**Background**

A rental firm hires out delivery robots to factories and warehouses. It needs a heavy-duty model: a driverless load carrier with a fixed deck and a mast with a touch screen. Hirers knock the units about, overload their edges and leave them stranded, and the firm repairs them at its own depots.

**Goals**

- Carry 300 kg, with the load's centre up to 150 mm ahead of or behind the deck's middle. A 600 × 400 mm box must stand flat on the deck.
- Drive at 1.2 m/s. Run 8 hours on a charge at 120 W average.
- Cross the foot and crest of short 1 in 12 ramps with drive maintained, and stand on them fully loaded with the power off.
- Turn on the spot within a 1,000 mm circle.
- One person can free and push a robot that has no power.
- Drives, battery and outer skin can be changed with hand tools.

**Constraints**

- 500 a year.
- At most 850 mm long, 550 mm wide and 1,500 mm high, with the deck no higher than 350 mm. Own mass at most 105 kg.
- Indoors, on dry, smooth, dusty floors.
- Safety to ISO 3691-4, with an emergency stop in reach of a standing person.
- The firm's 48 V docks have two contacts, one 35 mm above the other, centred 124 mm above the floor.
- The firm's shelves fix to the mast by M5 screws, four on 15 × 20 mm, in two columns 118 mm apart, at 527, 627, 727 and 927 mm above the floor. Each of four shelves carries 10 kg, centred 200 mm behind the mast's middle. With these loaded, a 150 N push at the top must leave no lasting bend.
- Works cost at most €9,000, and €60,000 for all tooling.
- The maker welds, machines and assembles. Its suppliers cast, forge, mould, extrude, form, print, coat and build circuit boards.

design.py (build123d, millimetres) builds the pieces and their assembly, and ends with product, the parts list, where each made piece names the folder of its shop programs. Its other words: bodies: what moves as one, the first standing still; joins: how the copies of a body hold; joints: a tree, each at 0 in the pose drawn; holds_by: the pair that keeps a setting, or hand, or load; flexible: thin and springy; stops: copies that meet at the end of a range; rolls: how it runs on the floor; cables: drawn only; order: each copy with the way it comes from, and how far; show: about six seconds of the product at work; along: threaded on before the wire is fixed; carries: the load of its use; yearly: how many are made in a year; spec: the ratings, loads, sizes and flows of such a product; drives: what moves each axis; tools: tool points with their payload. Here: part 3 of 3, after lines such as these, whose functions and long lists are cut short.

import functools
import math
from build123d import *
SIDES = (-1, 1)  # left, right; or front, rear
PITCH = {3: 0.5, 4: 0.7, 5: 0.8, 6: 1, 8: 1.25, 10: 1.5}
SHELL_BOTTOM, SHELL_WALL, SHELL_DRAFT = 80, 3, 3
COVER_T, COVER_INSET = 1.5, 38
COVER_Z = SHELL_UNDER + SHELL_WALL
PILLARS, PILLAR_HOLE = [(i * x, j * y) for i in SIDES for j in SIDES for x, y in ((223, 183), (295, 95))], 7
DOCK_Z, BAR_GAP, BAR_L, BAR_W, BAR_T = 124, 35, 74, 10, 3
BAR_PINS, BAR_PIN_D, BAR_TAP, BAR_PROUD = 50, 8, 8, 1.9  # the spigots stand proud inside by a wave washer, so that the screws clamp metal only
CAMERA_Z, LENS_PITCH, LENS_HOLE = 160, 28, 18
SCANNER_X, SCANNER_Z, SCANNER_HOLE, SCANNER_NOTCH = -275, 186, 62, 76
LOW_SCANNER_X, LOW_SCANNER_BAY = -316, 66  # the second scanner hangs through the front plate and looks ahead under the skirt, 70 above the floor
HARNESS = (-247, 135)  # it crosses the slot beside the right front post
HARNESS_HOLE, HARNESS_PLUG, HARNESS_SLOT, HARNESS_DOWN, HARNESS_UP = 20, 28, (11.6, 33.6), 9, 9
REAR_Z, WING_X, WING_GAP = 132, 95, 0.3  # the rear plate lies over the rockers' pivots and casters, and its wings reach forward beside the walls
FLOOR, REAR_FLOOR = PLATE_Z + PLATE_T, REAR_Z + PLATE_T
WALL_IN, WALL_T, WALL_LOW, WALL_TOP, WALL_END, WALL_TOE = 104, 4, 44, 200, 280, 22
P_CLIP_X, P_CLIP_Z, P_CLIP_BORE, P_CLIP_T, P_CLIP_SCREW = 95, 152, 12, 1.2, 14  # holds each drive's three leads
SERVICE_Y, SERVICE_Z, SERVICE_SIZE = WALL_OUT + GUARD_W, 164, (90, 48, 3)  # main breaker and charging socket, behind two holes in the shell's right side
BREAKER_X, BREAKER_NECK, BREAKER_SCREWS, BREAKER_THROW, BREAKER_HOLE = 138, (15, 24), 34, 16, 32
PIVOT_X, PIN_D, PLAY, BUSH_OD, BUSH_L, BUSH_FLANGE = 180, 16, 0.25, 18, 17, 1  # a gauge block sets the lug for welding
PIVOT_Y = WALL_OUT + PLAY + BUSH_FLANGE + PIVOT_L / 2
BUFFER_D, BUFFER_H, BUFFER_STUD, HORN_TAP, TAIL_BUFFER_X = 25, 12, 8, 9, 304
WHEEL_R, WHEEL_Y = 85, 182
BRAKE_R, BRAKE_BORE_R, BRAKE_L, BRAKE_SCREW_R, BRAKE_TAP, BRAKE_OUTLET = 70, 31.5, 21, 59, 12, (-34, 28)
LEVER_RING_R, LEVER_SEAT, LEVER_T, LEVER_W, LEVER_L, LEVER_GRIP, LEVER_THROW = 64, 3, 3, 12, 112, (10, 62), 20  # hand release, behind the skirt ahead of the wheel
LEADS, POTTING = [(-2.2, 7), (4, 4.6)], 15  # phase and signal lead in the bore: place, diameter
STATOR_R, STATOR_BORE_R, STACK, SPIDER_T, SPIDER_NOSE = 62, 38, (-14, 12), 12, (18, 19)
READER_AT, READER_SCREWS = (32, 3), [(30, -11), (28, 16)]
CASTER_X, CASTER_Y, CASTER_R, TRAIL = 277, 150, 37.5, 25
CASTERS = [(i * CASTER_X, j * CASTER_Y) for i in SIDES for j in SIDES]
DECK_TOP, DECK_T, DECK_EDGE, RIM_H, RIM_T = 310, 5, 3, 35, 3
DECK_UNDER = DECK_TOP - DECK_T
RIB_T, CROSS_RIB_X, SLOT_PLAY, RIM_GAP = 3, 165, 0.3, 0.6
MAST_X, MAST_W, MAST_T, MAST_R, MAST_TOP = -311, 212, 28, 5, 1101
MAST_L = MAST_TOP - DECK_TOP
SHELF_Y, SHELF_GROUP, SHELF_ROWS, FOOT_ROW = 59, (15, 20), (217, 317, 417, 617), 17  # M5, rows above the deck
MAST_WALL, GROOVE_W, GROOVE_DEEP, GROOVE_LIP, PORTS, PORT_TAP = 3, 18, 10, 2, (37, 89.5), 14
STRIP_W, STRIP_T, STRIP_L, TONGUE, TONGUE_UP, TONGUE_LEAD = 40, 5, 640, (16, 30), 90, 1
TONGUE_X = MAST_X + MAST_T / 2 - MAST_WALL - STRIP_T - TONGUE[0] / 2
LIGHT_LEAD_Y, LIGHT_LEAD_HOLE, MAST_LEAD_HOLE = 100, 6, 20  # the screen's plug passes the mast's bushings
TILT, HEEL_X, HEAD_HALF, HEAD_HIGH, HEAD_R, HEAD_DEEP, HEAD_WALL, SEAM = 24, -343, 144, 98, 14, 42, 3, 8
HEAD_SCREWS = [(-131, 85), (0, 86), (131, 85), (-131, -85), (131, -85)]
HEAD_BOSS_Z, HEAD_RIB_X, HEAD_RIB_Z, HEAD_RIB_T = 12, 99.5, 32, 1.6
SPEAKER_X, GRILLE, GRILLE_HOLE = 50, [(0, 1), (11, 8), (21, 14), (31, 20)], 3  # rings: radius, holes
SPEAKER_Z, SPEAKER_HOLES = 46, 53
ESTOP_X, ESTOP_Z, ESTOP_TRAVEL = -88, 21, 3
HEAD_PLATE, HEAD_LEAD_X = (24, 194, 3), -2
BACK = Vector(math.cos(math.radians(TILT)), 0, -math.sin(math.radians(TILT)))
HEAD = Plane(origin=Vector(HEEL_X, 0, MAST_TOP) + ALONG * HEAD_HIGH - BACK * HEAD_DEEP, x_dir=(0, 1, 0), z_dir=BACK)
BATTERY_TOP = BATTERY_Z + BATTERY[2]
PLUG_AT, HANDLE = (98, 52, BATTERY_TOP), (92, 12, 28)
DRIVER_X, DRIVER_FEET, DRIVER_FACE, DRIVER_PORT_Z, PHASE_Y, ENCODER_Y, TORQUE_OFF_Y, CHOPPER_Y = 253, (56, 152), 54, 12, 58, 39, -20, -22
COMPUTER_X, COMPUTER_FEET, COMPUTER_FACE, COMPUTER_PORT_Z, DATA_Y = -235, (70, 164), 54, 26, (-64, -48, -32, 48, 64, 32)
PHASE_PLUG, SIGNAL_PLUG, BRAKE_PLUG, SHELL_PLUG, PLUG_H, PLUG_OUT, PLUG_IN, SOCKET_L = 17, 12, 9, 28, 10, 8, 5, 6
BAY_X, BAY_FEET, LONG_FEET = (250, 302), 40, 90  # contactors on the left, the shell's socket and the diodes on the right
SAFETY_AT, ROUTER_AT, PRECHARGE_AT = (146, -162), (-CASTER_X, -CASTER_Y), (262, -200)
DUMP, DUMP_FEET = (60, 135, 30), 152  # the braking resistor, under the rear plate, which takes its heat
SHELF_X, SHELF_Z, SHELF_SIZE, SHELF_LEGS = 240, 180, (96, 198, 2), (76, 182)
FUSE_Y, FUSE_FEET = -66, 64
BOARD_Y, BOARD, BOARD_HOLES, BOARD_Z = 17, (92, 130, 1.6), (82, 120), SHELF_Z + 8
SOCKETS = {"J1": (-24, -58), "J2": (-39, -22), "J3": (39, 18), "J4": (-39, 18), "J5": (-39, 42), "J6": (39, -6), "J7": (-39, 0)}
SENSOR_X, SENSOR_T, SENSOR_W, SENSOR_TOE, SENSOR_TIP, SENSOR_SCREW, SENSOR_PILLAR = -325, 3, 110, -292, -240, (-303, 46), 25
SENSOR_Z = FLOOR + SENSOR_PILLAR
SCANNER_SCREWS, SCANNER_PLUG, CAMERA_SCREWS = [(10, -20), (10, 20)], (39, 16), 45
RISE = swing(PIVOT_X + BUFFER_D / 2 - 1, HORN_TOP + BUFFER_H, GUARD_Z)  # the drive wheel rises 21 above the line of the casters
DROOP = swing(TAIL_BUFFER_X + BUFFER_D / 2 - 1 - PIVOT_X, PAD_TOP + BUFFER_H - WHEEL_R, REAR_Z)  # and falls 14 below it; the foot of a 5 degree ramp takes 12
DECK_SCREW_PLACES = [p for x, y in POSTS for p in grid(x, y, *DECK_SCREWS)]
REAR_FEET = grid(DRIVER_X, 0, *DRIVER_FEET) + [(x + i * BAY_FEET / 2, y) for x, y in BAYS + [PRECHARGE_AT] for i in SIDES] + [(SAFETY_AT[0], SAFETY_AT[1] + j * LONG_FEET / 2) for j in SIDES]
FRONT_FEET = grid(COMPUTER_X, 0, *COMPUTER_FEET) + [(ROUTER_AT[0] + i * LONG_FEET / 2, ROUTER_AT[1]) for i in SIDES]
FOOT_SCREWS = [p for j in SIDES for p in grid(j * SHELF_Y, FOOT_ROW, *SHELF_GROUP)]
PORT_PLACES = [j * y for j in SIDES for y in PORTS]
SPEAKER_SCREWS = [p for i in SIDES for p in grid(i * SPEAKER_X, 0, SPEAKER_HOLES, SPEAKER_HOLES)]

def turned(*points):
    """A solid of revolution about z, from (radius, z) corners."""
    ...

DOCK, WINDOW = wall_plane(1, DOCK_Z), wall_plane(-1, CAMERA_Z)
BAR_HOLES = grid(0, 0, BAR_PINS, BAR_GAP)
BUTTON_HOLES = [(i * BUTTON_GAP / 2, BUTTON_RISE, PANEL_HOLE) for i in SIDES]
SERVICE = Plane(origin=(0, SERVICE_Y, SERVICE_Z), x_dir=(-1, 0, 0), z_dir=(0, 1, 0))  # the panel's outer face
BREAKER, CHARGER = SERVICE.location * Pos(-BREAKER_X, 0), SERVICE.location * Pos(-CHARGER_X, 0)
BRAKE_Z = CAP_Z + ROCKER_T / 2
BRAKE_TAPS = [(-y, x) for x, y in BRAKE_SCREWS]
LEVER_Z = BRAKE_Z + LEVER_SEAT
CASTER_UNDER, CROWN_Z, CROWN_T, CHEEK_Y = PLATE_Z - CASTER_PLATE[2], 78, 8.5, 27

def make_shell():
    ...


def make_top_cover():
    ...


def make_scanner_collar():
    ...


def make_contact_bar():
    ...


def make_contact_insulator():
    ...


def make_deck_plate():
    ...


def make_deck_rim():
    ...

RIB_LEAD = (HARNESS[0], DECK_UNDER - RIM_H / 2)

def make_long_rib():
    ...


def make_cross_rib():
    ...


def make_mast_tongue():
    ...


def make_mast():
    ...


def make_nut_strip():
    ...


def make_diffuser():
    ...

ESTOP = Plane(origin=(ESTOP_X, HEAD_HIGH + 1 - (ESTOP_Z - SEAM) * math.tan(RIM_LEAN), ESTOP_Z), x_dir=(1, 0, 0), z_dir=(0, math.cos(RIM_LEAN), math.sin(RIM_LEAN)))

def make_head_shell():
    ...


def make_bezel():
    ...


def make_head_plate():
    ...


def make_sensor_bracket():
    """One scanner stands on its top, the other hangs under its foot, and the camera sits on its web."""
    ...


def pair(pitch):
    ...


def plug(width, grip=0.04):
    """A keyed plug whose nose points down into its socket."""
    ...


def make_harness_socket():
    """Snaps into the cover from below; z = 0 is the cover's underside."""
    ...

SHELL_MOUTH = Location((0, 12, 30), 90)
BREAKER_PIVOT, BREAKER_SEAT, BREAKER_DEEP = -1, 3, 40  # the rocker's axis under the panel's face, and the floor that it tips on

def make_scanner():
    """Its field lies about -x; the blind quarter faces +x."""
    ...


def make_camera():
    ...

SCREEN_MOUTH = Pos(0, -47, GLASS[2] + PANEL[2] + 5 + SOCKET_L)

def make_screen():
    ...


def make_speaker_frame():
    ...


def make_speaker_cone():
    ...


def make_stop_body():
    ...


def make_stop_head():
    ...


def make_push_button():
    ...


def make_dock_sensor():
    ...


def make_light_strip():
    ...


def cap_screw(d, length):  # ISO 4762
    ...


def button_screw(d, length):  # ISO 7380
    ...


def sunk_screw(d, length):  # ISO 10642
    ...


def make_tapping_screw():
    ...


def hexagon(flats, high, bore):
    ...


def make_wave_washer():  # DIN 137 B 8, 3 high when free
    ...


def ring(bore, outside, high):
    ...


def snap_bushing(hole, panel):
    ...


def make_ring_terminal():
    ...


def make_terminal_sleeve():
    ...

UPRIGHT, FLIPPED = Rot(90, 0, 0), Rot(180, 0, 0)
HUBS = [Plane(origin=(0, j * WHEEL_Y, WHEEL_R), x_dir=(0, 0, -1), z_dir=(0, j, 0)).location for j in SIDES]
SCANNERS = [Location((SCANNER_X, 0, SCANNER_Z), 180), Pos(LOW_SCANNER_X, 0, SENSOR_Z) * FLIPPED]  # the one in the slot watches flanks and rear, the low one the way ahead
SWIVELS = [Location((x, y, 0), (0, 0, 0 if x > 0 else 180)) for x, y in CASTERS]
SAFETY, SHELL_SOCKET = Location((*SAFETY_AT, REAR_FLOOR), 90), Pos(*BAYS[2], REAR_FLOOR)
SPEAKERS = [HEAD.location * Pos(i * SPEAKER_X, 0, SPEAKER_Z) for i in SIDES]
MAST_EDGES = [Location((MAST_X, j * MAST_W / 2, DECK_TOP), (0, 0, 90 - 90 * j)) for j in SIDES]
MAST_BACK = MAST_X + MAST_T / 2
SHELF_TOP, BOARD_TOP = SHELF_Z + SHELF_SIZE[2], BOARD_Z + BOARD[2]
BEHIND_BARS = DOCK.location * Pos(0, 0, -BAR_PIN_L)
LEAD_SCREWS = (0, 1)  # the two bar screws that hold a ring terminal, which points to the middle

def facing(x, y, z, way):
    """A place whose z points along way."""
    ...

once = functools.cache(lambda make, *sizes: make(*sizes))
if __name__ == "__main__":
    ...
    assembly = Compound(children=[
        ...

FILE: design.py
        Pos(0, 0, SENSOR_Z) * make_sensor_bracket(),  # Sensor bracket-1
        *[at * once(make_scanner) for at in SCANNERS],  # Laser scanner
        Plane(origin=(SENSOR_X, 0, CAMERA_Z), x_dir=(0, 1, 0), z_dir=(-1, 0, 0)).location * make_camera(),  # Depth camera-1
        Location() * make_shell(),  # Shell-1
        *[DOCK.location * Pos(0, j * BAR_GAP / 2) * once(make_contact_bar) for j in SIDES],  # Contact bar
        BEHIND_BARS * Pos(0, 0, BAR_PROUD) * make_contact_insulator(),  # Contact insulator-1
        *[BEHIND_BARS * Pos(x, y) * once(make_wave_washer) for x, y in BAR_HOLES],  # Wave washer
        *[BEHIND_BARS * Pos(x, y, -1) * once(ring, 4.3, 12, 1) for x, y in BAR_HOLES],  # Bar washer
        *[BEHIND_BARS * Pos(*BAR_HOLES[k], -1) * FLIPPED * once(make_ring_terminal) for k in LEAD_SCREWS],  # Ring terminal
        *[BEHIND_BARS * Pos(*BAR_HOLES[k], -1) * FLIPPED * once(make_terminal_sleeve) for k in LEAD_SCREWS],  # Terminal sleeve
        *[BEHIND_BARS * Pos(x, y, -1 - (k in LEAD_SCREWS)) * FLIPPED * once(cap_screw, 4, 8) for k, (x, y) in enumerate(BAR_HOLES)],  # Bar screw
        DOCK.location * Pos(0, 0, -SHELL_WALL) * make_dock_sensor(),  # Dock sensor-1
        BEHIND_BARS * Pos(0, 0, BAR_PROUD) * FLIPPED * hexagon(17, 3, 12),  # Dock sensor nut-1
        DOCK.location * Pos(*BUTTON_HOLES[0][:2]) * make_push_button(),  # Power button-1
        DOCK.location * Pos(*BUTTON_HOLES[1][:2]) * make_push_button(),  # Release button-1
        *[DOCK.location * Pos(x, y, -SHELL_WALL) * FLIPPED * once(hexagon, 18, 3, 16) for x, y, _ in BUTTON_HOLES],  # Button nut
        Pos(0, 0, COVER_Z) * make_top_cover(),  # Top cover-1
        Pos(SCANNER_X, 0, COVER_Z + COVER_T) * make_scanner_collar(),  # Scanner collar-1
        Pos(*HARNESS, COVER_Z) * make_harness_socket(),  # Harness socket-1
        Pos(*HARNESS, COVER_Z + HARNESS_UP) * plug(HARNESS_PLUG),  # Harness plug-1
        *[Pos(x, y, COVER_Z + COVER_T) * once(button_screw, 6, 12) for x, y in PILLARS],  # Cover screw
        Pos(0, 0, DECK_UNDER) * make_deck_plate(),  # Deck plate-1
        Pos(0, 0, DECK_UNDER - RIM_H) * make_deck_rim(),  # Deck rim-1
        *[Pos(0, j * SHELF_Y + RIB_T / 2, DECK_UNDER - RIM_H) * UPRIGHT * once(make_long_rib) for j in SIDES],  # Long rib
        *[Plane(origin=(i * CROSS_RIB_X - RIB_T / 2, 0, DECK_UNDER - RIM_H), x_dir=(0, 1, 0), z_dir=(1, 0, 0)).location * once(make_cross_rib) for i in SIDES],  # Cross rib
        *[Pos(TONGUE_X, j * SHELF_Y, DECK_TOP) * once(make_mast_tongue) for j in SIDES],  # Mast tongue
        *[facing(RIB_LEAD[0], j * SHELF_Y + RIB_T / 2, RIB_LEAD[1], (0, 1, 0)) * once(snap_bushing, HARNESS_HOLE, RIB_T) for j in SIDES],  # Rib bushing
        Pos(MAST_X, 0, DECK_UNDER) * FLIPPED * snap_bushing(MAST_LEAD_HOLE, DECK_T),  # Deck bushing-1
        *[Pos(MAST_X, j * LIGHT_LEAD_Y, DECK_UNDER) * FLIPPED * once(snap_bushing, LIGHT_LEAD_HOLE, DECK_T) for j in SIDES],  # Light bushing
        *[Pos(x, y, DECK_TOP) * once(sunk_screw, 5, 16) for x, y in DECK_SCREW_PLACES],  # Deck screw
        Pos(MAST_X, 0, DECK_TOP) * make_mast(),  # Mast-1
        *[Plane(origin=(MAST_BACK - MAST_WALL - STRIP_T, j * SHELF_Y, DECK_TOP), x_dir=(0, 1, 0), z_dir=(1, 0, 0)).location * once(make_nut_strip) for j in SIDES],  # Nut strip
        *[facing(MAST_BACK, y, DECK_TOP + z, (1, 0, 0)) * once(button_screw, 5, 16) for y, z in FOOT_SCREWS],  # Mast screw
        *[edge * Pos(0, -GROOVE_DEEP, 20) * once(make_light_strip) for edge in MAST_EDGES],  # Light strip
        *[edge * once(make_diffuser) for edge in MAST_EDGES],  # Diffuser
        HEAD.location * make_head_shell(),  # Head shell-1
        Pos(MAST_X, 0, MAST_TOP + HEAD_WALL) * make_head_plate(),  # Head plate-1
        Pos(MAST_X + HEAD_LEAD_X, 0, MAST_TOP + HEAD_WALL + HEAD_PLATE[2]) * snap_bushing(MAST_LEAD_HOLE, HEAD_PLATE[2]),  # Head bushing-1
        *[Pos(MAST_X, y, MAST_TOP + HEAD_WALL + HEAD_PLATE[2]) * once(cap_screw, 5, 16) for y in PORT_PLACES],  # Head screw
        *[at * once(make_speaker_frame) for at in SPEAKERS],  # Speaker frame
        *[at * once(make_speaker_cone) for at in SPEAKERS],  # Speaker cone
        *[HEAD.location * Pos(x, y, SPEAKER_Z) * FLIPPED * once(make_tapping_screw) for x, y in SPEAKER_SCREWS],  # Speaker screw
        HEAD.location * ESTOP.location * make_stop_body(),  # Stop button body-1
        HEAD.location * ESTOP.location * make_stop_head(),  # Stop button head-1
        HEAD.location * ESTOP.location * Pos(0, 0, -HEAD_WALL) * FLIPPED * ring(16, 20, 4),  # Stop button nut-1
        HEAD.location * make_bezel(),  # Bezel-1
        *[HEAD.location * Pos(x, y, HEAD_BOSS_Z) * once(turned, (1.5, 0), (2, 0), (2, -6), (1.5, -6)) for x, y in HEAD_SCREWS],  # Bezel insert
        HEAD.location * make_screen(),  # Touch screen-1
        *[HEAD.location * Pos(x, y, HEAD_BOSS_Z + 2.5) * once(cap_screw, 3, 8) for x, y in HEAD_SCREWS],  # Bezel screw
    ])


# ---- The product


def n(name, *numbers):
    return [f"{name}-{k}" for k in numbers]


def each(name, count, group=0):
    """The copies of a piece that belong to one of several like groups."""
    return n(name, *range(group * count + 1, (group + 1) * count + 1))


def made(name, material, finish):
    return {name: {"folder": name.lower().replace(" ", "_"), "material": material, "finish": finish}}


def unit(bought, material, finish, grams, *threads):
    return {"bought": bought, "material": material, "finish": finish, "grams": grams, **({"threads": list(threads)} if threads else {})}


def thread(d, start, end, male=False, pitch=None):
    return {"male": male, "d": d, "pitch": pitch or PITCH[d], "from": list(start), "to": list(end)}


def put(copies, way, travel):
    return {"put": [copies] if isinstance(copies, str) else copies, "from": list(way), "travel": travel}


def at(place, x, y, z):
    return (place * Pos(x, y, z)).position


def lead(d, finish, corners, body="frame"):
    """A cable along straight runs between corners, bent round each at a little over three diameters."""
    points = [Vector(p) for p in corners]
    ways = [(b - a).normalized() for a, b in zip(points, points[1:])]
    through = [(points[0], ways[0])]
    for corner, before, after in zip(points[1:], ways, ways[1:]):
        reach = 3.2 * d * math.tan(math.radians(before.get_angle(after)) / 2)
        through += [(corner - before * reach, before), (corner + after * reach, after)]
    through.append((points[-1], ways[-1]))
    return {"d": d, "finish": finish + " rubber", "through": [[body, [round(v, 2) for v in p], [round(v, 3) for v in way]] for p, way in through]}


def drive_lead(k, d, start, y, in_clip, rest):
    """From start in the hub inward to y, up in a slack loop beside the battery, through its place in the clip (inward, up), and on along rest."""
    j, hub, level = SIDES[k], HUBS[k], P_CLIP_Z + in_clip[1]
    beside, leaving = j * (WALL_IN - P_CLIP_T - P_CLIP_BORE / 2 - in_clip[0]), at(hub, *start[-1][:2], y - WHEEL_Y)
    moving = lead(d, "black", [at(hub, *p) for p in start] + [leaving, leaving + Vector(0, 0, 3.2 * d + 2)], f"{NAMES[k]} rocker")
    fixed = lead(d, "black", [(P_CLIP_X - 7, beside, level), (rest[0], beside, level), *rest[1:]])
    loop = ["frame", [round((leaving.X + P_CLIP_X) / 2 - 10), j * y, level + 2.5 * d], [1, 0, 0]]
    return {**moving, "through": moving["through"] + [loop] + fixed["through"]}


def to_driver(x, y):
    """From x into the driver's front plug at y."""
    return [(x, y, DRIVER_Z), (DRIVER_X - DRIVER_FACE - PLUG_OUT, y, DRIVER_Z)]


def to_terminal(x, y, z, dz=0):
    """Down from height z at x into the driver's rear terminal at y."""
    return [(x, y, z), (x, y, DRIVER_Z + dz), (DRIVER_BACK, y, DRIVER_Z + dz)]


def to_safety(x, y, z, top=0):
    """Down from height z onto the safety relay; x and y are taken from its middle."""
    return [(SAFETY_AT[0] + x, SAFETY_AT[1] + y, level) for level in (z, SAFETY_Z + top)]


def to_shell_plug(x, z):
    """Down from height z into the shell's plug, at x from its middle."""
    mouth = at(SHELL_SOCKET * SHELL_MOUTH, 0, -x, PLUG_OUT)
    return [(mouth.X, mouth.Y, z), mouth]


def on_board(name, z, dx=0):
    """The board's socket, and the point at height z above it."""
    x, y = SHELF_X + SOCKETS[name][0] + dx, BOARD_Y + SOCKETS[name][1]
    return [(x, y, BOARD_TOP), (x, y, z)]


def to_computer(k, z):
    """Down from height z between battery and computer, into its socket k."""
    return [(COMPUTER_BACK + 18, DATA_Y[k], z), (COMPUTER_BACK + 18, DATA_Y[k], COMPUTER_Z), (COMPUTER_BACK, DATA_Y[k], COMPUTER_Z)]

def from_scanner(k, dx, run):
    """Straight out of scanner k's plug, at dx from its middle."""
    return [at(SCANNERS[k], dx, SCANNER_PLUG[0] + out, SCANNER_PLUG[1]) for out in (0, run)]


def to_socket(dx, dy, z):
    """Up from height z in the base into the harness socket; dx and dy place a cable in the bundle."""
    return [(HARNESS[0] + dx, HARNESS[1] + dy, level) for level in (z, COVER_Z - HARNESS_DOWN)]


def harness(dx, dy):
    """The mast harness from its plug, through the rib, up the mast and into the head."""
    x, y, level = HARNESS[0] + dx, HARNESS[1] + dy, RIB_LEAD[1] + dy
    return [(x, y, COVER_Z + HARNESS_UP + PLUG_OUT), (x, y, level), (x, -dx, level), (MAST_X + dy, -dx, level), (MAST_X + dy, -dx, DECK_TOP + 30),
            (MAST_X + HEAD_LEAD_X + dy, -dx, MAST_TOP - 60), (MAST_X + HEAD_LEAD_X + dy, -dx, MAST_TOP + 24)]


NAMES, CORNERS = ("left", "right"), ("front left", "front right", "rear left", "rear right")
CORES = ((-1, "black"), (1, "red"))
X, Y, Z = Vector(1, 0, 0), Vector(0, 1, 0), Vector(0, 0, 1)
STEEL, DARK, BLACK = "mild steel S235", "#58595b paint", "#1e1f21 paint"
CASTER, MOTOR = "twin-wheel AGV caster 75, top plate 100 x 85, polyurethane, 150 kg", "frameless outer-rotor hub motor 138 x 26, 27 slots, 30 poles, 48 V, 9 N m, Hall sensors"
ENCODER, SPEAKER = "magnetic encoder ring and reader 84, 4096 steps", "full-range loudspeaker 64 x 64 x 33, 4 ohm, 5 W"
STOP, TERMINAL = "emergency stop button 16 mm, low 31 mm head, twist release, 2 NC", "crimp ring terminal M4, yellow, 4-6 mm2"
BRAKE = "flat spring-applied brake 30 N m, 140 x 21, 24 V 7 W with economiser (28 W to lift), with a latching hand release and its switch"
BREAKER_NAME = "rocker circuit breaker 40 A, 80 V DC"
FUSE_OUT, FUSE_IN = [(SHELF_X + i * 15, FUSE_Y, SHELF_TOP + 24) for i in SIDES]
DRIVER_BACK, DRIVER_Z, COMPUTER_BACK, COMPUTER_Z = DRIVER_X + 56, REAR_FLOOR + DRIVER_PORT_Z, COMPUTER_X + COMPUTER_FACE + PLUG_OUT, FLOOR + COMPUTER_PORT_Z
CONTACTOR_Z, STUD_Z, SAFETY_Z, PLUG_END = REAR_FLOOR + 57, REAR_FLOOR + 30, REAR_FLOOR + 56, PLUG_AT[0] + 42
BUS, SOCKET_PLUS, SOCKET_MINUS = (BAY_X[0], -138, CONTACTOR_Z), at(SHELL_SOCKET, 8, -2, 30), at(SHELL_SOCKET, -8, -2, 30)
PRECHARGE_TAGS = [Vector(PRECHARGE_AT[0] + x, PRECHARGE_AT[1], REAR_FLOOR + 20) for x, _ in pair(16)]
BREAKER_IN, BREAKER_OUT = [at(BREAKER, 0, j * 12, -SERVICE_SIZE[2] - BREAKER_DEEP - 8) for j in SIDES[::-1]]


def motor_steps(k):
    out, down, side = Y * SIDES[k], -Z, NAMES[k]
    one = lambda name: each(name, 1, k)
    return [
        {"group": f"{side} rotor", "steps": [{"put": one("Hub shell")}, {"put": one("Tread"), "in_place": "poured"}, put(one("Bearing outer ring") + one("Bearing inner ring"), -out, 60),
                                             put(one("Encoder ring"), -out, 50), put(one("Magnet ring"), -out, 45)]},
        {"group": f"{side} hub cover", "steps": [{"put": one("Hub cover")}, put(one("Cover bearing outer ring") + one("Cover bearing inner ring"), out, 15), put(one("Shaft seal"), -out, 10)]},
        {"group": f"{side} stator", "steps": [{"put": one("Stator") + each("Winding", 2, k)}]},
        {"group": f"{side} motor", "steps": [
            {"put": one("Axle")}, put(one("Key"), down, 10), put(one("Stator hub"), out, 40), put(f"@{side} stator", -out, 95), put(one("Encoder reader"), out, 25),
            put(each("Reader screw", 2, k), out, 15), {"put": one("Lead seal"), "in_place": "poured"},
            put(f"@{side} rotor", out, 60), put(f"@{side} hub cover", -out, 60), put(each("Hub screw", 6, k), -out, 15)]},
        {"group": f"{side} drive", "steps": [
            {"put": one("Rocker")}, put(one("Pivot boss"), out, 40), put(one("Caster pad"), X, 25), put(n("Pivot bush", 2 * k + 1), -Y, 20), put(n("Pivot bush", 2 * k + 2), Y, 20),
            put(each("Buffer", 2, k), Z, 15), put(one("Brake body") + one("Brake disc") + one("Brake lever"), out, 20), put(each("Brake screw", 3, k), -out, 35),
            put(f"@{side} motor", out, 60), put(one("Axle cap"), down, 30), put(each("Cap screw", 2, k), down, 30)]},
        put(f"@{side} drive", down, 150), put(one("Pivot pin"), out, 95), put(one("Pivot washer"), -out, 10), put(one("Pivot bolt"), -out, 20),
        put(one("Lead clip"), -out, 20), put(one("Clip washer"), -out, 20), put(one("Clip screw"), -out, 20),
    ]


def motor_joins(k):
    pairs = [("Key", "Axle", "press"), ("Stator hub", "Axle", "press"), ("Stator", "Stator hub", "glue"), ("Tread", "Hub shell", "overmould"), ("Magnet ring", "Hub shell", "glue"),
             ("Encoder ring", "Hub shell", "glue"), ("Shaft seal", "Hub cover", "press"), ("Lead seal", "Axle", "glue"), ("Cover bearing outer ring", "Hub cover", "press"),
             ("Bearing outer ring", "Hub shell", "press")]
    return [[f"{a}-{k + 1}", f"{b}-{k + 1}", how] for a, b, how in pairs] + [[c, f"Pivot boss-{k + 1}", "press"] for c in each("Pivot bush", 2, k)]


def copies(k, **counts):
    return [c for name, count in counts.items() for c in each(name.replace("_", " "), count, k)]


product = {
    "name": "Heavy-duty delivery robot, 300 kg",
    "yearly": 500,
    "pieces": {
        **{k: v for name in ("Battery tray", "Battery guide", "Side wall", "Front plate", "Rear plate", "Wheel guard", "Pivot lug", "Service panel", "Top cover") for k, v in made(name, STEEL, BLACK).items()},
        **{k: v for name in ("Deck plate", "Deck rim", "Long rib", "Cross rib") for k, v in made(name, STEEL, DARK).items()},
        **{k: v for name in ("Battery strap", "Nut strip", "Head plate", "Ballast plate", "Ballast bar") for k, v in made(name, STEEL, "zinc steel").items()},
        **{k: v for name in ("Stator hub", "Post head") for k, v in made(name, "aluminium 6061-T6", "aluminium").items()},
        **{k: v for name in ("Hub shell", "Hub cover") for k, v in made(name, "aluminium 6061-T6", "#38393b anodised aluminium").items()},
        **{k: v for name in ("Electronics tray", "Sensor bracket") for k, v in made(name, "aluminium 5052-H32", "aluminium").items()},
        **{k: v for name in ("Head shell", "Bezel") for k, v in made(name, "ABS", "#58595b plastic").items()},
        **{k: v for name in ("Rocker", "Pivot boss", "Caster pad") for k, v in made(name, "structural steel S355", BLACK).items()},
        **made("Axle cap", "structural steel S355", "zinc steel"),
        **made("Mast tongue", "structural steel S355", DARK),
        **made("Pivot pin", "steel C45", "nickel"),
        **made("Axle", "alloy steel 42CrMo4", "blackened steel"),
        **made("Tread", "TPU", "#b48446 plastic"),
        **made("Post", "steel C45", DARK),
        **made("Rear post", "steel C45", DARK),
        **made("Battery pad", "foam", "black foam"),
        **made("Scanner collar", "foam", "black foam"),
        **made("Interface board", "FR4", "green"),
        **made("Shell", "ABS", "#2c4d8e plastic"),
        **made("Contact bar", "brass C360", "nickel"),
        **made("Contact insulator", "acetal (POM)", "black plastic"),
        **made("Mast", "aluminium 6063-T6", DARK),
        **made("Diffuser", "PC", "#a5f5f2 plastic"),
        "Stator": unit(MOTOR, "electrical steel", "steel", 1350),
        "Winding": unit(MOTOR, "copper", "copper", 100),
        "Magnet ring": unit(MOTOR, "steel and neodymium", "nickel", 620),
        "Encoder ring": unit(ENCODER, "ferrite", "black ferrite", 25),
        "Encoder reader": unit(ENCODER, "FR4", "green plastic", 5),
        "Bearing inner ring": {"bought": "BEARING 6004"},
        "Bearing outer ring": {"bought": "BEARING 6004"},
        "Cover bearing inner ring": {"bought": "BEARING 6005"},
        "Cover bearing outer ring": {"bought": "BEARING 6005"},
        "Brake body": unit(BRAKE, "steel", "blackened steel", 1500, *[thread(5, (x, y, BRAKE_Z), (x, y, BRAKE_Z + BRAKE_TAP)) for x, y in BRAKE_TAPS]),
        "Brake disc": unit(BRAKE, "steel with friction linings", "dark grey plastic", 110),
        "Brake lever": unit(BRAKE, "steel", "red paint", 105),
        "Shaft seal": unit("rotary shaft seal 25 x 40 x 7, type A, nbr", "rubber", "black rubber", 12),
        "Lead seal": unit("neutral-cure silicone potting compound", "silicone", "black rubber", 1.7),
        "Lead clip": {**unit("nylon P-clip 12 mm, 10 wide, M4, black", "PA6", "black plastic", 0.95), "flexible": True},
        "Key": unit("parallel key DIN6885 A 6 x 6 x 14, steel C45", "steel C45", "steel", 3.6),
        "Pivot bush": unit("flanged plain bush 16 x 18 x 17, flange 24, plastic", "filled pa6 with solid lubricant", "dark grey plastic", 1.6),
        "Buffer": unit("rubber stop buffer 25 x 12 M6, stud 8 mm", "rubber", "black rubber", 15, thread(6, (0, 0, 0), (0, 0, -BUFFER_STUD), True)),
        "Caster plate": unit(CASTER, "steel", "zinc steel", 440),
        "Caster fork": unit(CASTER, "steel", BLACK, 480),
        "Caster wheels": unit(CASTER, "polyurethane", "#dcb46e plastic", 300),
        "Cover pillar": unit("male-female hexagon standoff M6 x 120 + 8, 10 across flats, steel", "steel", "zinc steel", 80, thread(6, (0, 0, 0), (0, 0, -8), True), thread(6, (0, 0, 120), (0, 0, 108))),
        "Rear pillar": unit("male-female hexagon standoff M6 x 90 + 8, 10 across flats, steel", "steel", "zinc steel", 60, thread(6, (0, 0, 0), (0, 0, -8), True), thread(6, (0, 0, 90), (0, 0, 78))),
        "Tray pillar": unit("male-female hexagon standoff M5 x 40 + 8, 8 across flats, steel", "steel", "zinc steel", 16, thread(5, (0, 0, 0), (0, 0, -8), True), thread(5, (0, 0, 40), (0, 0, 28))),
        "Sensor pillar": unit("male-female hexagon standoff M5 x 25 + 8, 8 across flats, steel", "steel", "zinc steel", 10, thread(5, (0, 0, 0), (0, 0, -8), True), thread(5, (0, 0, 25), (0, 0, 13))),
        "Battery": unit("lithium-ion NMC battery pack 48 V 30 Ah, 13 cells in series, with protection board, thermistor, CAN and two handles", "cased cells", "#25446b plastic", 10000),
        "Battery plug": unit("two-pole battery plug SB50, 50 A", "PC", "blue plastic", 45),
        "Phase plug": unit("keyed three-pole plug, 20 A", "PA6", "yellow plastic", 3),
        "Signal plug": unit("keyed eight-pole plug, 5 A", "PA6", "white plastic", 1.5),
        "Harness socket": unit("keyed sixteen-pole panel socket with snap ears, 3 mm pitch, 5 A", "PA6", "black plastic", 5),
        "Harness plug": unit("keyed sixteen-pole plug, 3 mm pitch, 5 A", "PA6", "black plastic", 3),
        "Brake plug": unit("keyed four-pole plug, 5 A", "PA6", "white plastic", 1),
        "Shell socket": unit("keyed hybrid socket on a base, two poles 30 A and six 3 A", "PA6", "black plastic", 45),
        "Shell plug": unit("keyed hybrid plug, two poles 30 A and six 3 A", "PA6", "black plastic", 8),
        "Breaker body": unit(BREAKER_NAME, "PA6", "black plastic", 65, *[thread(3, (0, j * BREAKER_SCREWS / 2, -SERVICE_SIZE[2]), (0, j * BREAKER_SCREWS / 2, -SERVICE_SIZE[2] - 7)) for j in SIDES]),
        "Breaker rocker": unit(BREAKER_NAME, "PA6", "red plastic", 1.5),
        "Charging socket": unit("keyed two-pole panel socket, 30 A, with a pilot switch that the plug opens", "PA6", "yellow plastic", 6),
        "Fuse holder": unit("MIDI fuse 25 A 58 V in its holder", "PA6", "black plastic", 45),
        "Contactor": unit("DC contactor 48 V 50 A, coil 24 V 3 W, with mirror contact", "PA6", "grey plastic", 190),
        "Precharge resistor": unit("aluminium-housed precharge resistor 47 ohm, 25 W", "aluminium", "gold anodised aluminium", 18),
        "Braking resistor": unit("aluminium-housed braking resistor 4.7 ohm, 200 W, with thermal switch", "aluminium", "aluminium", 450),
        "Charge diodes": unit("dual Schottky diode module 100 V 2 x 40 A, common cathode, insulated base", "PA6", "black plastic", 85),
        "Motor driver": unit("two-channel hub servo driver 48 V, 2 x 8 A, 2 x 20 A peak, CANopen, with separate logic supply, safe torque off and brake chopper", "aluminium", "black anodised aluminium", 550),
        "Computer": unit("fanless navigation computer 12 V 15 W with inertial sensor", "aluminium", "dark grey anodised aluminium", 900),
        "Safety relay": unit("configurable two-channel safety relay 24 V 3 W, twenty inputs, eight outputs of 2 A with delays", "PA6", "yellow plastic", 210),
        "Router": unit("wireless router 12 V 3 W with two aerials", "aluminium", "grey paint", 180),
        "Laser scanner": unit("safety laser scanner 270 degrees, 25 m, two OSSD outputs, 24 V 4 W", "aluminium", "black plastic", 230, *[thread(3, (x, y, 0), (x, y, 7)) for x, y in SCANNER_SCREWS]),
        "Depth camera": unit("depth camera 79 x 63 degrees, USB, 5 V 2 W", "aluminium", "black plastic", 75, *[thread(3, (x, y, 0), (x, y, 7)) for x, y in pair(CAMERA_SCREWS)]),
        "Dock sensor": unit("infrared dock sensor M12, 24 V, NPN", "stainless steel 304", "stainless steel", 14, thread(12, (0, 0, 0), (0, 0, -20), True, 1)),
        "Dock sensor nut": unit("panel nut M12 x 1", "brass", "nickel", 3, thread(12, (0, 0, 0), (0, 0, 3), pitch=1)),
        "Power button": unit("panel push button 16 mm, latching, flush, 19 mm head, 3 A", "stainless steel 304", "stainless steel", 16, thread(16, (0, 0, 0), (0, 0, -15), True, 1)),
        "Release button": unit("panel push button 16 mm, latching, flush, 19 mm head, 3 A", "stainless steel 304", "stainless steel", 16, thread(16, (0, 0, 0), (0, 0, -15), True, 1)),
        "Button nut": unit("panel nut M16 x 1", "brass", "nickel", 2.4, thread(16, (0, 0, 0), (0, 0, 3), pitch=1)),
        "Ring terminal": unit(TERMINAL, "copper, tinned", "tin", 1.5),
        "Terminal sleeve": unit(TERMINAL, "pvc", "yellow plastic", 0.2),
        **{name: {**unit(f"nylon snap bushing for a {hole} mm hole, {panel} mm panel", "PA6", "black plastic", grams), "flexible": True} for name, hole, panel, grams in (
            ("Rib bushing", HARNESS_HOLE, RIB_T, 0.9), ("Deck bushing", MAST_LEAD_HOLE, DECK_T, 0.7),
            ("Light bushing", LIGHT_LEAD_HOLE, DECK_T, 0.2), ("Head bushing", MAST_LEAD_HOLE, HEAD_PLATE[2], 0.6))},
        "Light strip": unit("cyan LED strip 10 x 760, 24 V 4 W, self-adhesive, with push-in terminals", "silicone", "#a5f5f2 plastic", 20),
        "Touch screen": unit("10.1 inch touch screen with computer and amplifier, 12 V 8 W", "glass", "black glass", 480),
        "Speaker frame": unit(SPEAKER, "zinc steel", "zinc steel", 135),
        "Speaker cone": unit(SPEAKER, "paper", "black paper", 2),
        "Stop button body": unit(STOP, "PA6", "yellow plastic", 10, thread(16, (0, 0, -0.5), (0, 0, -9.5), True, 1)),
        "Stop button head": unit(STOP, "PA6", "red plastic", 6),
        "Stop button nut": unit("panel ring nut M16 x 1", "PA6", "grey plastic", 1.5, thread(16, (0, 0, 0), (0, 0, 4), pitch=1)),
        "Pivot washer": unit("large washer ISO 7093 M8", "steel", "zinc steel", 6.2),
        "Post washer": unit("large washer ISO 7093 M10", "steel", "zinc steel", 12),
        "Wave washer": unit("wave spring washer DIN137 B 8.4 x 15 x 0.8, for M8", "spring steel", "zinc steel", 0.76),
        "Bar washer": unit("large washer ISO 7093 M4, brass", "brass", "brass", 0.8),
        **{name: {"bought": size} for name, size in {
            "Cap screw": "ISO4762 M8x25", "Brake screw": "ISO4762 M5x30", "Post bolt": "ISO4017 M10x25", "Panel screw": "ISO7380 M3x8", "Reader screw": "ISO7380 M3x8",
            "Hub screw": "ISO7380 M4x12", "Pivot bolt": "ISO4017 M8x16", "Caster bolt": "ISO4017 M8x12", "Post screw": "ISO4762 M8x25", "Strap screw": "ISO4762 M6x10", "Unit screw": "ISO4762 M4x10",
            "Resistor screw": "ISO4762 M4x10", "Ballast screw": "ISO4762 M8x45",
            "Tray screw": "ISO7380 M5x10", "Board standoff": "STANDOFF M3x8", "Small screw": "ISO7380 M3x8", "Clinch nut": "CLINCH M4", "Fuse screw": "ISO4762 M4x8",
            "Bar screw": "ISO4762 M4x8", "Clip screw": "ISO4762 M4x8", "Clip washer": "ISO7089 M4", "Head screw": "ISO4762 M5x16", "Speaker screw": "TAPPING 2.9x6.5", "Bezel insert": "INSERT M3x6"}.items()},
        **{name: {"bought": size, "finish": "blackened steel"} for name, size in {
            "Cover screw": "ISO7380 M6x12", "Deck screw": "ISO10642 M5x16", "Mast screw": "ISO7380 M5x16", "Bezel screw": "ISO4762 M3x8"}.items()},
    },
    "bodies": {
        "frame": ["Battery tray-1"],
        **{f"{side} rocker": copies(k, Rocker=1, Pivot_boss=1, Caster_pad=1, Pivot_bush=2, Buffer=2, Axle_cap=1, Cap_screw=2, Brake_body=1, Brake_screw=3, Axle=1, Lead_seal=1, Key=1, Stator_hub=1,
                                    Stator=1, Winding=2, Encoder_reader=1, Reader_screw=2, Bearing_inner_ring=1, Cover_bearing_inner_ring=1) + copies(2 + k, Caster_plate=1, Caster_bolt=4)
           for k, side in enumerate(NAMES)},
        **{f"{side} wheel": copies(k, Hub_shell=1, Tread=1, Magnet_ring=1, Encoder_ring=1, Hub_cover=1, Bearing_outer_ring=1, Cover_bearing_outer_ring=1, Shaft_seal=1, Hub_screw=6, Brake_disc=1)
           for k, side in enumerate(NAMES)},
        **{f"{corner} fork": copies(k, Caster_fork=1) for k, corner in enumerate(CORNERS)},
        **{f"{corner} wheels": copies(k, Caster_wheels=1) for k, corner in enumerate(CORNERS)},
        **{f"{side} lever": copies(k, Brake_lever=1) for k, side in enumerate(NAMES)},
        "stop head": ["Stop button head-1"],
        "breaker rocker": ["Breaker rocker-1"],
    },
    "joins": [
        # MIG fillets, in stitches under the deck
        *[[f"Side wall-{k}", other, "weld"] for k in (1, 2) for other in ("Battery tray-1", "Front plate-1", "Rear plate-1", f"Wheel guard-{k}")],
        *[["Battery tray-1", c, "weld"] for c in ["Front plate-1", "Rear plate-1"] + each("Battery guide", 2)],
        *[[c, "Rear plate-1", "weld"] for c in each("Pivot lug", 2) + each("Wheel guard", 2) + ["Service panel-1"]],
        *[[c, "Front plate-1", "weld"] for c in each("Wheel guard", 2)], ["Service panel-1", "Wheel guard-2", "weld"],
        *[[f"{name}-{k}", f"Rocker-{k}", "weld"] for k in (1, 2) for name in ("Pivot boss", "Caster pad")],
        *[["Deck plate-1", c, "weld"] for c in ["Deck rim-1"] + each("Long rib", 2) + each("Cross rib", 2) + each("Mast tongue", 2)],
        *[["Deck rim-1", c, "weld"] for c in each("Long rib", 2) + each("Cross rib", 2)],
        *[[f"Mast tongue-{k}", f"Long rib-{k}", "weld"] for k in (1, 2)],
        *[[f"Long rib-{k}", f"Cross rib-{i}", "weld"] for k in (1, 2) for i in (1, 2)],
        # Screws in metal go in with threadlocker: M10 at 30 N m, M8 at 16, the cover's M6 at 1.
        # The bearings' outer rings are pressed in with retaining compound, and each hub cover lies on a liquid gasket.
        *motor_joins(0), *motor_joins(1),
        *[[c, "Electronics tray-1", "press"] for c in each("Board standoff", 4) + each("Clinch nut", 2)],
        *[[c, "Bezel-1", "press"] for c in each("Bezel insert", 5)],  # they are melted in
        # Plugs hold by their latches, the battery's by its contact springs
        *[[c, "Motor driver-1", "press"] for c in each("Phase plug", 2) + each("Signal plug", 3)],
        *[[c, "Computer-1", "press"] for c in n("Signal plug", *range(4, 10))],
        *[[c, "Safety relay-1", "press"] for c in each("Brake plug", 2)], ["Signal plug-10", "Touch screen-1", "press"],
        ["Battery plug-1", "Battery-1", "press"], ["Harness plug-1", "Harness socket-1", "press"], ["Shell plug-1", "Shell socket-1", "press"],
        # Adhesive tape
        *[[c, "Mast-1", "glue"] for c in each("Light strip", 2)], ["Touch screen-1", "Bezel-1", "glue"], *[[c, "Battery strap-1", "glue"] for c in each("Battery pad", 2)],
        ["Scanner collar-1", "Top cover-1", "glue"],
        ["Harness socket-1", "Top cover-1", "snap"], ["Head bushing-1", "Head plate-1", "snap"], *[[f"Rib bushing-{k}", f"Long rib-{k}", "snap"] for k in (1, 2)],
        *[[c, "Deck plate-1", "snap"] for c in ["Deck bushing-1"] + each("Light bushing", 2)],
    ],
    "joints": [
        *[{"name": f"{side} suspension", "type": "hinge", "on": "frame", "moves": f"{side} rocker", "at": [PIVOT_X, j * PIVOT_Y, WHEEL_R], "axis": [0, 1, 0], "range": [-DROOP, RISE]} for j, side in zip(SIDES, NAMES)],
        *[{"name": f"{side} drive", "type": "hinge", "on": f"{side} rocker", "moves": f"{side} wheel", "at": [0, j * WHEEL_Y, WHEEL_R], "axis": [0, -1, 0]} for j, side in zip(SIDES, NAMES)],
        *[{"name": f"{side} release", "type": "hinge", "on": f"{side} rocker", "moves": f"{side} lever", "at": list(at(HUBS[k], 0, 0, LEVER_Z)), "axis": [0, -1, 0], "range": [0, LEVER_THROW],
           "holds_by": [f"Brake lever-{k + 1}", f"Brake body-{k + 1}"]} for k, side in enumerate(NAMES)],
        *[{"name": f"{corner} swivel", "type": "hinge", "on": f"{NAMES[y > 0]} rocker" if x > 0 else "frame", "moves": f"{corner} fork", "at": [x, y, CROWN_Z], "axis": [0, 0, 1]}
          for corner, (x, y) in zip(CORNERS, CASTERS)],
        *[{"name": f"{corner} axle", "type": "hinge", "on": f"{corner} fork", "moves": f"{corner} wheels", "at": list(at(place, TRAIL, 0, CASTER_R)), "axis": [0, -1, 0]} for corner, place in zip(CORNERS, SWIVELS)],
        # The stop button latches when pushed and is released by a twist
        {"name": "stop", "type": "slide", "on": "frame", "moves": "stop head", "at": list((HEAD.location * ESTOP.location).position), "axis": list(-(HEAD.location * ESTOP.location).z_axis.direction),
         "range": [0, ESTOP_TRAVEL], "holds_by": ["Stop button head-1", "Stop button body-1"]},
        {"name": "main switch", "type": "hinge", "on": "frame", "moves": "breaker rocker", "at": list(at(BREAKER, 0, 0, BREAKER_PIVOT)), "axis": list(SERVICE.x_dir), "range": [0, BREAKER_THROW],
         "holds_by": ["Breaker rocker-1", "Breaker body-1"]},
    ],
    "stops": [{"joint": f"{side} suspension", "at": angle, "between": pair} for k, side in enumerate(NAMES)
              for angle, pair in ((RISE, [f"Buffer-{2 * k + 1}", f"Wheel guard-{k + 1}"]), (-DROOP, [f"Buffer-{2 * k + 2}", "Rear plate-1"]))],
    "drives": [{"joint": f"{side} drive", "by": [f"Stator-{k + 1}", f"Magnet ring-{k + 1}"], "rated": 9, "peak": 27, "speed": 810, "brake": True} for k, side in enumerate(NAMES)],
    "tools": [{"on": "Deck plate-1", "at": [0, 0, DECK_TOP], "payload_kg": 300}],
    "carries": [{"on": ["Deck plate-1"], "newtons": 2950}],
    "rolls": {"along": [-1, 0, 0], "wheels": [[f"{side} drive", f"Tread-{k + 1}"] for k, side in enumerate(NAMES)] + [[f"{corner} axle", f"Caster wheels-{k + 1}"] for k, corner in enumerate(CORNERS)]},
    # Rails:
    #   48 V, 40 A: battery > plug > main breaker > two contactors in series > motor driver (6 mm2); behind the breaker also the interface board (J1, own fuse 4 A)
    #     Precharge: 47 ohm bridge the second contactor, which closes 0.5 s after the first. The driver's 2 mF fill at 1.2 A at most, and are then within 0.3 V of the pack.
    #   48 V, 20 A charge: upper bar or charging socket > its diode > fuse 25 A > the breaker's battery stud; lower bar and socket > minus (4 mm2; 6 behind the fuse).
    #     The diodes keep bars and socket dead. With the breaker off the charger reaches the battery and nothing else.
    #   12 V, 5 A from the board: computer (J2), which feeds router, screen with speakers and, over USB, the camera: 3.2 A at most
    #   24 V, 5 A from its second converter: lights (J4), dock sensor (J6), the driver's logic and encoders (J3), which so stay alive through every stop, and the
    #     safety relay (J5), which feeds both scanners, contactor coils and brakes: 3.6 A while the brakes lift
    #   3.3 V from the board: controller, CAN (driver J3, battery J7); power and release buttons and the upper bar's voltage on J6
    # Each hub motor: phase cable (3 x 1.5 mm2, 20 A peak) and Hall and encoder cable (8 x 0.14 mm2) through the axle to its channel of the driver.
    # Each brake: two cores to its own output of the safety relay, and two from its hand release's switch to an input.
    # Each scanner: one cable to the computer, and one with its supply and two safety outputs to the safety relay. Together they see all round, but for the posts' shadows.
    # One eight-core cable joins safety relay and driver: quick stop and the two torque-off channels one way, ready and standstill the other.
    #   A scanner's field is entered: the motors brake at once; at standstill, or after 1 s, torque goes off and the brakes close. The contactors stay closed.
    #   Stop button (two contacts), the charging socket's pilot, a hand release, the driver's ready or the board's RUN (J5) opens: torque goes off, the brakes close and both
    #   contactors open at once. The board gives no RUN for driving while the upper bar has voltage, so the dock switches off before the robot leaves.
    # To push the robot: the release button latches, opens the contactors and lifts the brakes for as long as RUN stands, which the board drops above 0.8 m/s.
    # Without power, the red lever under the skirt ahead of each drive wheel is pulled down. Backward, and in turns on the spot, no part moves faster than 0.3 m/s.
    # The screen's amplifier drives both speakers. Screen, stop button and lights pass the harness plug, so that deck and mast lift off as one; the loom goes up
    # the mast with the screen's plug and the stop button's receptacles on. All five leads of the shell end in its plug, under the opening in its top.
    # Leads in the base are tied into looms on the pillars, and those on studs and on the board end in lugs and plugs
    "cables": [
        *[drive_lead(k, LEADS[0][1], [(STATOR_BORE_R - 10.5, LEADS[0][0], -4.8), (0, LEADS[0][0], -4.8)], 86, (2.3, 1), [148, *to_driver(168, j * PHASE_Y)]) for k, j in enumerate(SIDES)],
        *[drive_lead(k, LEADS[1][1], [(*READER_AT, SPIDER_T), (*READER_AT, -9), (0, LEADS[1][0], -9)], 93, (-0.9, -3.6), [138, (151, j * 70, 144), *to_driver(162, j * ENCODER_Y)]) for k, j in enumerate(SIDES)],
        drive_lead(0, 4, [(*BRAKE_OUTLET, BRAKE_Z)], 100, (-3, 2.5), [116, (126, -99, 218), *to_safety(-10, 28, 218, PLUG_OUT)]),
        drive_lead(1, 4, [(*BRAKE_OUTLET, BRAKE_Z)], 100, (-3, 2.5), [112, (152, 100, 174), (152, -75, 174), (156, -98, 218), *to_safety(10, 28, 218, PLUG_OUT)]),
        lead(6, "red", [(PLUG_END, 60, 201), (161, 60, 201), (161, 108, 201), BREAKER_IN - Y * 16, BREAKER_IN]),
        lead(6, "red", [BREAKER_OUT, BREAKER_OUT - Y * 22, (176, 122, 201), (178, -112, 201), (228, -118, CONTACTOR_Z), BUS]),
        lead(6, "red", [(BAY_X[0], -162, CONTACTOR_Z), (sum(BAY_X) / 2, -162, CONTACTOR_Z + 5), (BAY_X[1], -162, CONTACTOR_Z)]),
        lead(6, "red", [(BAY_X[1], -138, CONTACTOR_Z), *to_terminal(331, -63, CONTACTOR_Z)]),
        lead(6, "black", [(PLUG_END, 44, 201), (166, 44, 201), (166, -52, 212), *to_terminal(330, -54, 212)]),
        lead(2.5, "red", [PRECHARGE_TAGS[0], PRECHARGE_TAGS[0] + Z * 12, (260, -182, 200), (BAY_X[0], -162, CONTACTOR_Z)]),
        lead(2.5, "red", [PRECHARGE_TAGS[1], PRECHARGE_TAGS[1] + Z * 12, (277, -160, 182), (280, -140, 199), (BAY_X[1], -138, CONTACTOR_Z)]),
        lead(5, "white", [(DRIVER_X + DUMP[0] / 2 + 4, CHOPPER_Y, REAR_Z - DUMP[2] / 2), *to_terminal(327, CHOPPER_Y, REAR_Z - DUMP[2] / 2)]),
        lead(6, "red", [FUSE_OUT, (186, FUSE_Y, 205), (186, 124, 202), (165, 158, 196), BREAKER_IN]),
        lead(2.5, "red", [*on_board("J1", 220, -2), (BAY_X[0], -112, 220), BUS]),
        lead(2.5, "black", [*on_board("J1", 200, 2), *to_terminal(317, -44, 200, 4)]),
        lead(4, "red", [SOCKET_PLUS, (BAY_X[1], 136, STUD_Z)]),
        lead(4, "red", [at(CHARGER, 0, 3.6, -17), at(CHARGER, 0, 3.6, -34), (216, 169, 171), (240, 180, 171), (282, 180, STUD_Z), (BAY_X[1], 164, STUD_Z)]),
        lead(4, "black", [at(CHARGER, 0, -3.6, -17), at(CHARGER, 0, -3.6, -36), (214, 170, 165), (228, 156, 172), SOCKET_MINUS]),
        lead(4, "red", [(BAY_X[1], CASTER_Y, STUD_Z), (BAY_X[1], CASTER_Y, 192), (312, 105, 196), (300, 40, 206), (296, FUSE_Y, FUSE_IN[2]), FUSE_IN]),
        lead(4, "black", [SOCKET_MINUS, (228, 140, 172), (232, 118, 174), (307, 114, 170), (307, -20, 170), *to_terminal(324, -47, 178, -4)]),
        lead(4, "red", [at(BEHIND_BARS, -3, BAR_GAP / 2, -3.8), at(BEHIND_BARS, 13, BAR_GAP / 2, -3.8), (332, 32, 156), (334, 36, 208), (324, 112, 212), (300, 168, 214), *to_shell_plug(-10, 220)]),
        lead(4, "black", [at(BEHIND_BARS, -3, -BAR_GAP / 2, -3.8), at(BEHIND_BARS, 12, -BAR_GAP / 2, -3.8), (327, 28, 122), (326, 36, 202), (318, 112, 204), (298, 164, 200), *to_shell_plug(10, 196)]),
        *[lead(2.5, "grey", [at(DOCK.location, x, y, -31), at(DOCK.location, x, y, -41), (315, x, z), (314, 110, z), (294, 156, z), *to_shell_plug(place, z)])
          for (x, y, _), z, place in zip(BUTTON_HOLES, (214, 210), (-5, -1))],
        lead(2.5, "grey", [at(DOCK.location, 0, 0, -23), at(DOCK.location, 0, 0, -37), (320, 0, 206), (311, 110, 206), (292, 154, 206), *to_shell_plug(4, 204)]),
        lead(4, "grey", [*on_board("J6", 214), (BAY_X[0], 135, 206), (BAY_X[0], 135, STUD_Z)]),
        lead(3, "grey", [*on_board("J3", 201), (298, 52, 199), (319, 60, 186), *to_terminal(319, 60, 186)[1:]]),
        lead(3, "grey", [*on_board("J7", 219), (PLUG_AT[0], -PLUG_AT[1], 219), (PLUG_AT[0], -PLUG_AT[1], BATTERY_TOP + 6)]),
        lead(5, "grey", [*on_board("J2", 213), (150, 76, 215), (110, 84, 213), (-120, 84, 208), *to_computer(4, 208)]),
        lead(4, "yellow", [*on_board("J5", 225), (186, 30, 225), (176, -140, 225), *to_safety(13, 0, 218)]),
        *[lead(3, "yellow", [*to_safety(dx, -26, z)[::-1], (190, -196, z - 2), (x - 18, -196, z - 4), (x, -192, 190), (x, -192, REAR_FLOOR + 30), (x, -178, REAR_FLOOR + 30)])
          for x, dx, z in zip(BAY_X, (10, 0), (207, 212))],
        lead(4, "yellow", [*to_safety(7, 4, 211)[::-1], (166, -122, 211), (168, -80, 180), (171, TORQUE_OFF_Y, 180), *to_driver(171, TORQUE_OFF_Y)]),
        lead(3, "yellow", [at(CHARGER, 3.5, 0, -15), at(CHARGER, 3.5, 0, -27), (174, 180, 224), (147, 120, 224), (146, -140, 224), *to_safety(-7, -26, 224)]),
        lead(4, "black", [*from_scanner(0, -3, 18), *to_computer(2, SCANNER_Z + SCANNER_PLUG[1])]),
        lead(4, "yellow", [*from_scanner(0, 3, 26), (-175, -98, 210), (80, -98, 210), (112, -162, 210), *to_safety(-13, 0, 210)]),
        lead(4, "black", [*from_scanner(1, 3, 21), (LOW_SCANNER_X + 3, -60, 164), *to_computer(5, 164)]),
        lead(4, "yellow", [*from_scanner(1, -3, 28), (LOW_SCANNER_X - 3, -67, 190), (-175, -92, 204), (66, -92, 204), (104, -188, 210), *to_safety(-14, -26, 210)]),
        lead(3, "black", [(SENSOR_X + 8, 0, CAMERA_Z), (-303, 0, CAMERA_Z), (-285, -6, 174), *to_computer(1, 174)]),
        lead(4, "black", [(ROUTER_AT[0], -140, FLOOR + 32), (ROUTER_AT[0], -140, 185), *to_computer(0, 185)]),
        lead(5, "black", [*to_computer(3, 200)[::-1], *to_socket(-2.4, 0, 200)]),
        lead(5, "black", [*harness(-2.4, 0), at(HEAD.location * SCREEN_MOUTH, 0, 0, PLUG_OUT + 16), at(HEAD.location * SCREEN_MOUTH, 0, 0, PLUG_OUT)]),
        *[lead(3, "yellow", [*to_socket(2.2, 1.6 * i, 212)[::-1], (-225 + 2 * i, 60, 216), (-170 + 2 * i, -90 + 2 * i, 216), (82 + 2 * i, -90 + 2 * i, 216), (122 + 2 * i, -155 + 2 * i, 218),
                             *to_safety(-2 + 3 * i, 3 * i, 218)]) for i in SIDES],
        *[lead(3, "yellow", [*harness(2.2, 1.6 * i), at(HEAD.location, -8, -20, 36 + 2 * i), at(HEAD.location, -8 + 2 * i, 46 + 2 * i, 26 + i), at(HEAD.location, ESTOP_X + 3.5 * i, 46 + 2 * i, 20),
                             at(HEAD.location * ESTOP.location, 3.5 * i, 3.5, -33)]) for i in SIDES],
        *[lead(1.5, colour, [*on_board("J4", 211, 2 * j + i), (130, 100 + 2 * j + i, 211), (-180, 100 + 2 * j + i, 211), *to_socket(0.8 * i, 5 * j, 211)]) for j in SIDES for i, colour in CORES],
        *[lead(1.5, colour, [*harness(0.8 * i, 5 * j)[:2], (HARNESS[0] + 0.8 * i, j * LIGHT_LEAD_Y - 0.8 * i, RIB_LEAD[1] + 5 * j), (MAST_X, j * LIGHT_LEAD_Y - 0.8 * i, RIB_LEAD[1] + 5 * j),
                             (MAST_X, j * LIGHT_LEAD_Y - 0.8 * i, DECK_TOP + 8), (MAST_X + 2 * i, j * (LIGHT_LEAD_Y - 1.5), DECK_TOP + 20)]) for j in SIDES for i, colour in CORES],
        *[lead(1.5, colour, [at(HEAD.location, j * 40 + 2.5 * i, -47, 16.7), at(HEAD.location, j * 40 + 2.5 * i, -47, 26), at(HEAD.location, j * SPEAKER_X + 2.5 * i, -38, 26),
                             at(HEAD.location, j * SPEAKER_X + 2.5 * i, -29.5, 26)]) for j in SIDES for i, colour in CORES],
    ],
    # Chassis, rockers and deck are coated, and chassis and rockers drilled and reamed, once they are welded. Each loom goes in with its unit
    "order": [
        {"put": ["Battery tray-1"]}, put(each("Battery guide", 2), Z, 60), put("Side wall-1", -Y, 20), put("Side wall-2", Y, 20), put("Front plate-1", -X, 140), put("Rear plate-1", X, 140),
        put("Wheel guard-1", -Y, 120), put("Wheel guard-2", Y, 120), put(each("Pivot lug", 2), -Z, 70), put("Service panel-1", Y, 20),

        put(each("Post", 2) + each("Rear post", 2), Z, 90), put(each("Post washer", 4), -Z, 20), put(each("Post bolt", 4), -Z, 30),
        *motor_steps(0), *motor_steps(1),
        *[put(copies(k, Caster_plate=1, Caster_fork=1, Caster_wheels=1), -Z, 110) for k in range(4)], put(each("Caster bolt", 16), -Z, 13),
        put("Ballast plate-1", -Z, 60), put("Ballast bar-1", -Z, 60), put(each("Ballast screw", 2), -Z, 60),
        {"put": ["Breaker body-1", "Breaker rocker-1"], "path": [[0, -10, 0], [0, 0, 60]]}, put("Charging socket-1", Y, 25), put(each("Panel screw", 4), Y, 15),
        put("Braking resistor-1", -Z, 40), put(each("Resistor screw", 2), -Z, 15),
        put(n("Motor driver", 1) + each("Contactor", 2) + ["Precharge resistor-1", "Shell socket-1", "Charge diodes-1", "Computer-1", "Safety relay-1", "Router-1"], Z, 190),
        put(each("Unit screw", len(REAR_FEET + FRONT_FEET)), Z, 15),
        put(each("Phase plug", 2) + each("Signal plug", 3), -X, 10), put(n("Signal plug", *range(4, 10)), X, 10), put(each("Brake plug", 2), Z, 10),
        put(each("Cover pillar", 4) + each("Rear pillar", 4) + each("Tray pillar", 4) + each("Sensor pillar", 2), Z, 15),
        {"group": "electronics", "steps": [
            {"put": ["Electronics tray-1"]}, put(each("Board standoff", 4) + each("Clinch nut", 2), -Z, 12), put(["Interface board-1", "Fuse holder-1"], Z, 20),
            put(each("Small screw", 4) + each("Fuse screw", 2), Z, 12)]},
        put("@electronics", Z, 150), put(each("Tray screw", 4), Z, 15),
        {"group": "sensors", "steps": [
            {"put": ["Sensor bracket-1"]}, put("Laser scanner-1", Z, 10), put(n("Small screw", 5, 6), -Z, 12), put("Laser scanner-2", -Z, 10), put(n("Small screw", 7, 8), Z, 12),
            put("Depth camera-1", -X, 15), put(n("Small screw", 9, 10), X, 12)]},
        put("@sensors", Z, 190), put(n("Tray screw", 5, 6), Z, 90),
        {"group": "strap", "steps": [{"put": ["Battery strap-1"]}, put(each("Battery pad", 2), -Z, 95)]},
        put("Battery-1", Z, 240), put("@strap", Z, 190), put(each("Strap screw", 4), Z, 15),
        {"group": "shell", "steps": [
            {"put": ["Shell-1"]}, put(each("Contact bar", 2) + ["Power button-1", "Release button-1"], DOCK.z_dir, 35), put("Contact insulator-1", -DOCK.z_dir, 15), put("Dock sensor-1", DOCK.z_dir, 30),
            put(each("Wave washer", 4), -DOCK.z_dir, 10), put(each("Bar washer", 4) + each("Button nut", 2) + ["Dock sensor nut-1"], -DOCK.z_dir, 35), *[put(copies(k, Ring_terminal=1, Terminal_sleeve=1), -DOCK.z_dir, 35) for k in (0, 1)],
            put(each("Bar screw", 4), -DOCK.z_dir, 12)]},
        {"group": "cover", "steps": [{"put": ["Top cover-1"]}, put("Harness socket-1", -Z, 15), put("Scanner collar-1", Z, 10)]},
        # The battery is plugged in last, with the breaker off
        put("@shell", Z, 220), put("Shell plug-1", Z, 10), {"put": ["Battery plug-1"], "path": [[15, 0, 0], [0, 0, 100]]}, put("@cover", Z, 70), put(each("Cover screw", 8), Z, 15),
        {"group": "deck", "steps": [
            {"put": ["Deck plate-1"]}, put(each("Cross rib", 2), -Z, 40), put(each("Long rib", 2), -Z, 40), put(each("Mast tongue", 2), -Z, 140), put("Deck rim-1", -Z, 40),
            put(each("Rib bushing", 2), Y, 10), put(["Deck bushing-1"] + each("Light bushing", 2), -Z, 12), put(each("Post head", 4), -Z, 40), put(each("Deck screw", 16), Z, 20)]},
        put("@deck", Z, 45), put(each("Post screw", 4), Z, 45),
        put("Mast-1", Z, TONGUE_UP + 5), put(each("Nut strip", 2), Z, MAST_L + 5), put(each("Mast screw", 8), X, 20),
        put("Light strip-1", -Y, 15), put("Light strip-2", Y, 15), put(each("Diffuser", 2), Z, MAST_L + 5),
        put("Head shell-1", Z, 10), {"put": ["Head plate-1"], "path": [[0, 0, 20], list(BACK * -80)]}, put(each("Head screw", 4) + ["Head bushing-1"], Z, 20),
        *[put(copies(k, Speaker_frame=1, Speaker_cone=1), -BACK, 50) for k in (0, 1)], put(each("Speaker screw", 8), -BACK, 10),
        put(["Stop button body-1", "Stop button head-1"], (HEAD.location * ESTOP.location).z_axis.direction, 40), put("Stop button nut-1", -(HEAD.location * ESTOP.location).z_axis.direction, 33),
        {"group": "screen", "steps": [{"put": ["Bezel-1"]}, put(each("Bezel insert", 5), BACK, 10), put("Touch screen-1", -BACK, 25), put("Signal plug-10", BACK, 10)]},
        put("@screen", -BACK, 25), put(each("Bezel screw", 5), BACK, 45), put("Harness plug-1", Z, 10),
    ],
    "show": [
        {"move": {"roll": 150, **{f"{corner} swivel": 180 for corner in CORNERS[:2]}}, "seconds": 1},
        {"move": {"roll": 800}, "seconds": 1.5},
        {"move": {"roll": 650, **{f"{corner} swivel": 180 * (k > 1) for k, corner in enumerate(CORNERS)}}, "seconds": 1},
        {"move": {"roll": 0}, "seconds": 1.7},
        {"move": {"stop": ESTOP_TRAVEL}, "seconds": 0.5},
    ],
    "spec": {"size": [742, 472, 1310], "grams": 99000, "volts": 48, "watts": 120, "run_hours": 8,
             "loads": [{"joint": f"{side} drive", "newton_metres": 30} for side in NAMES]},
}
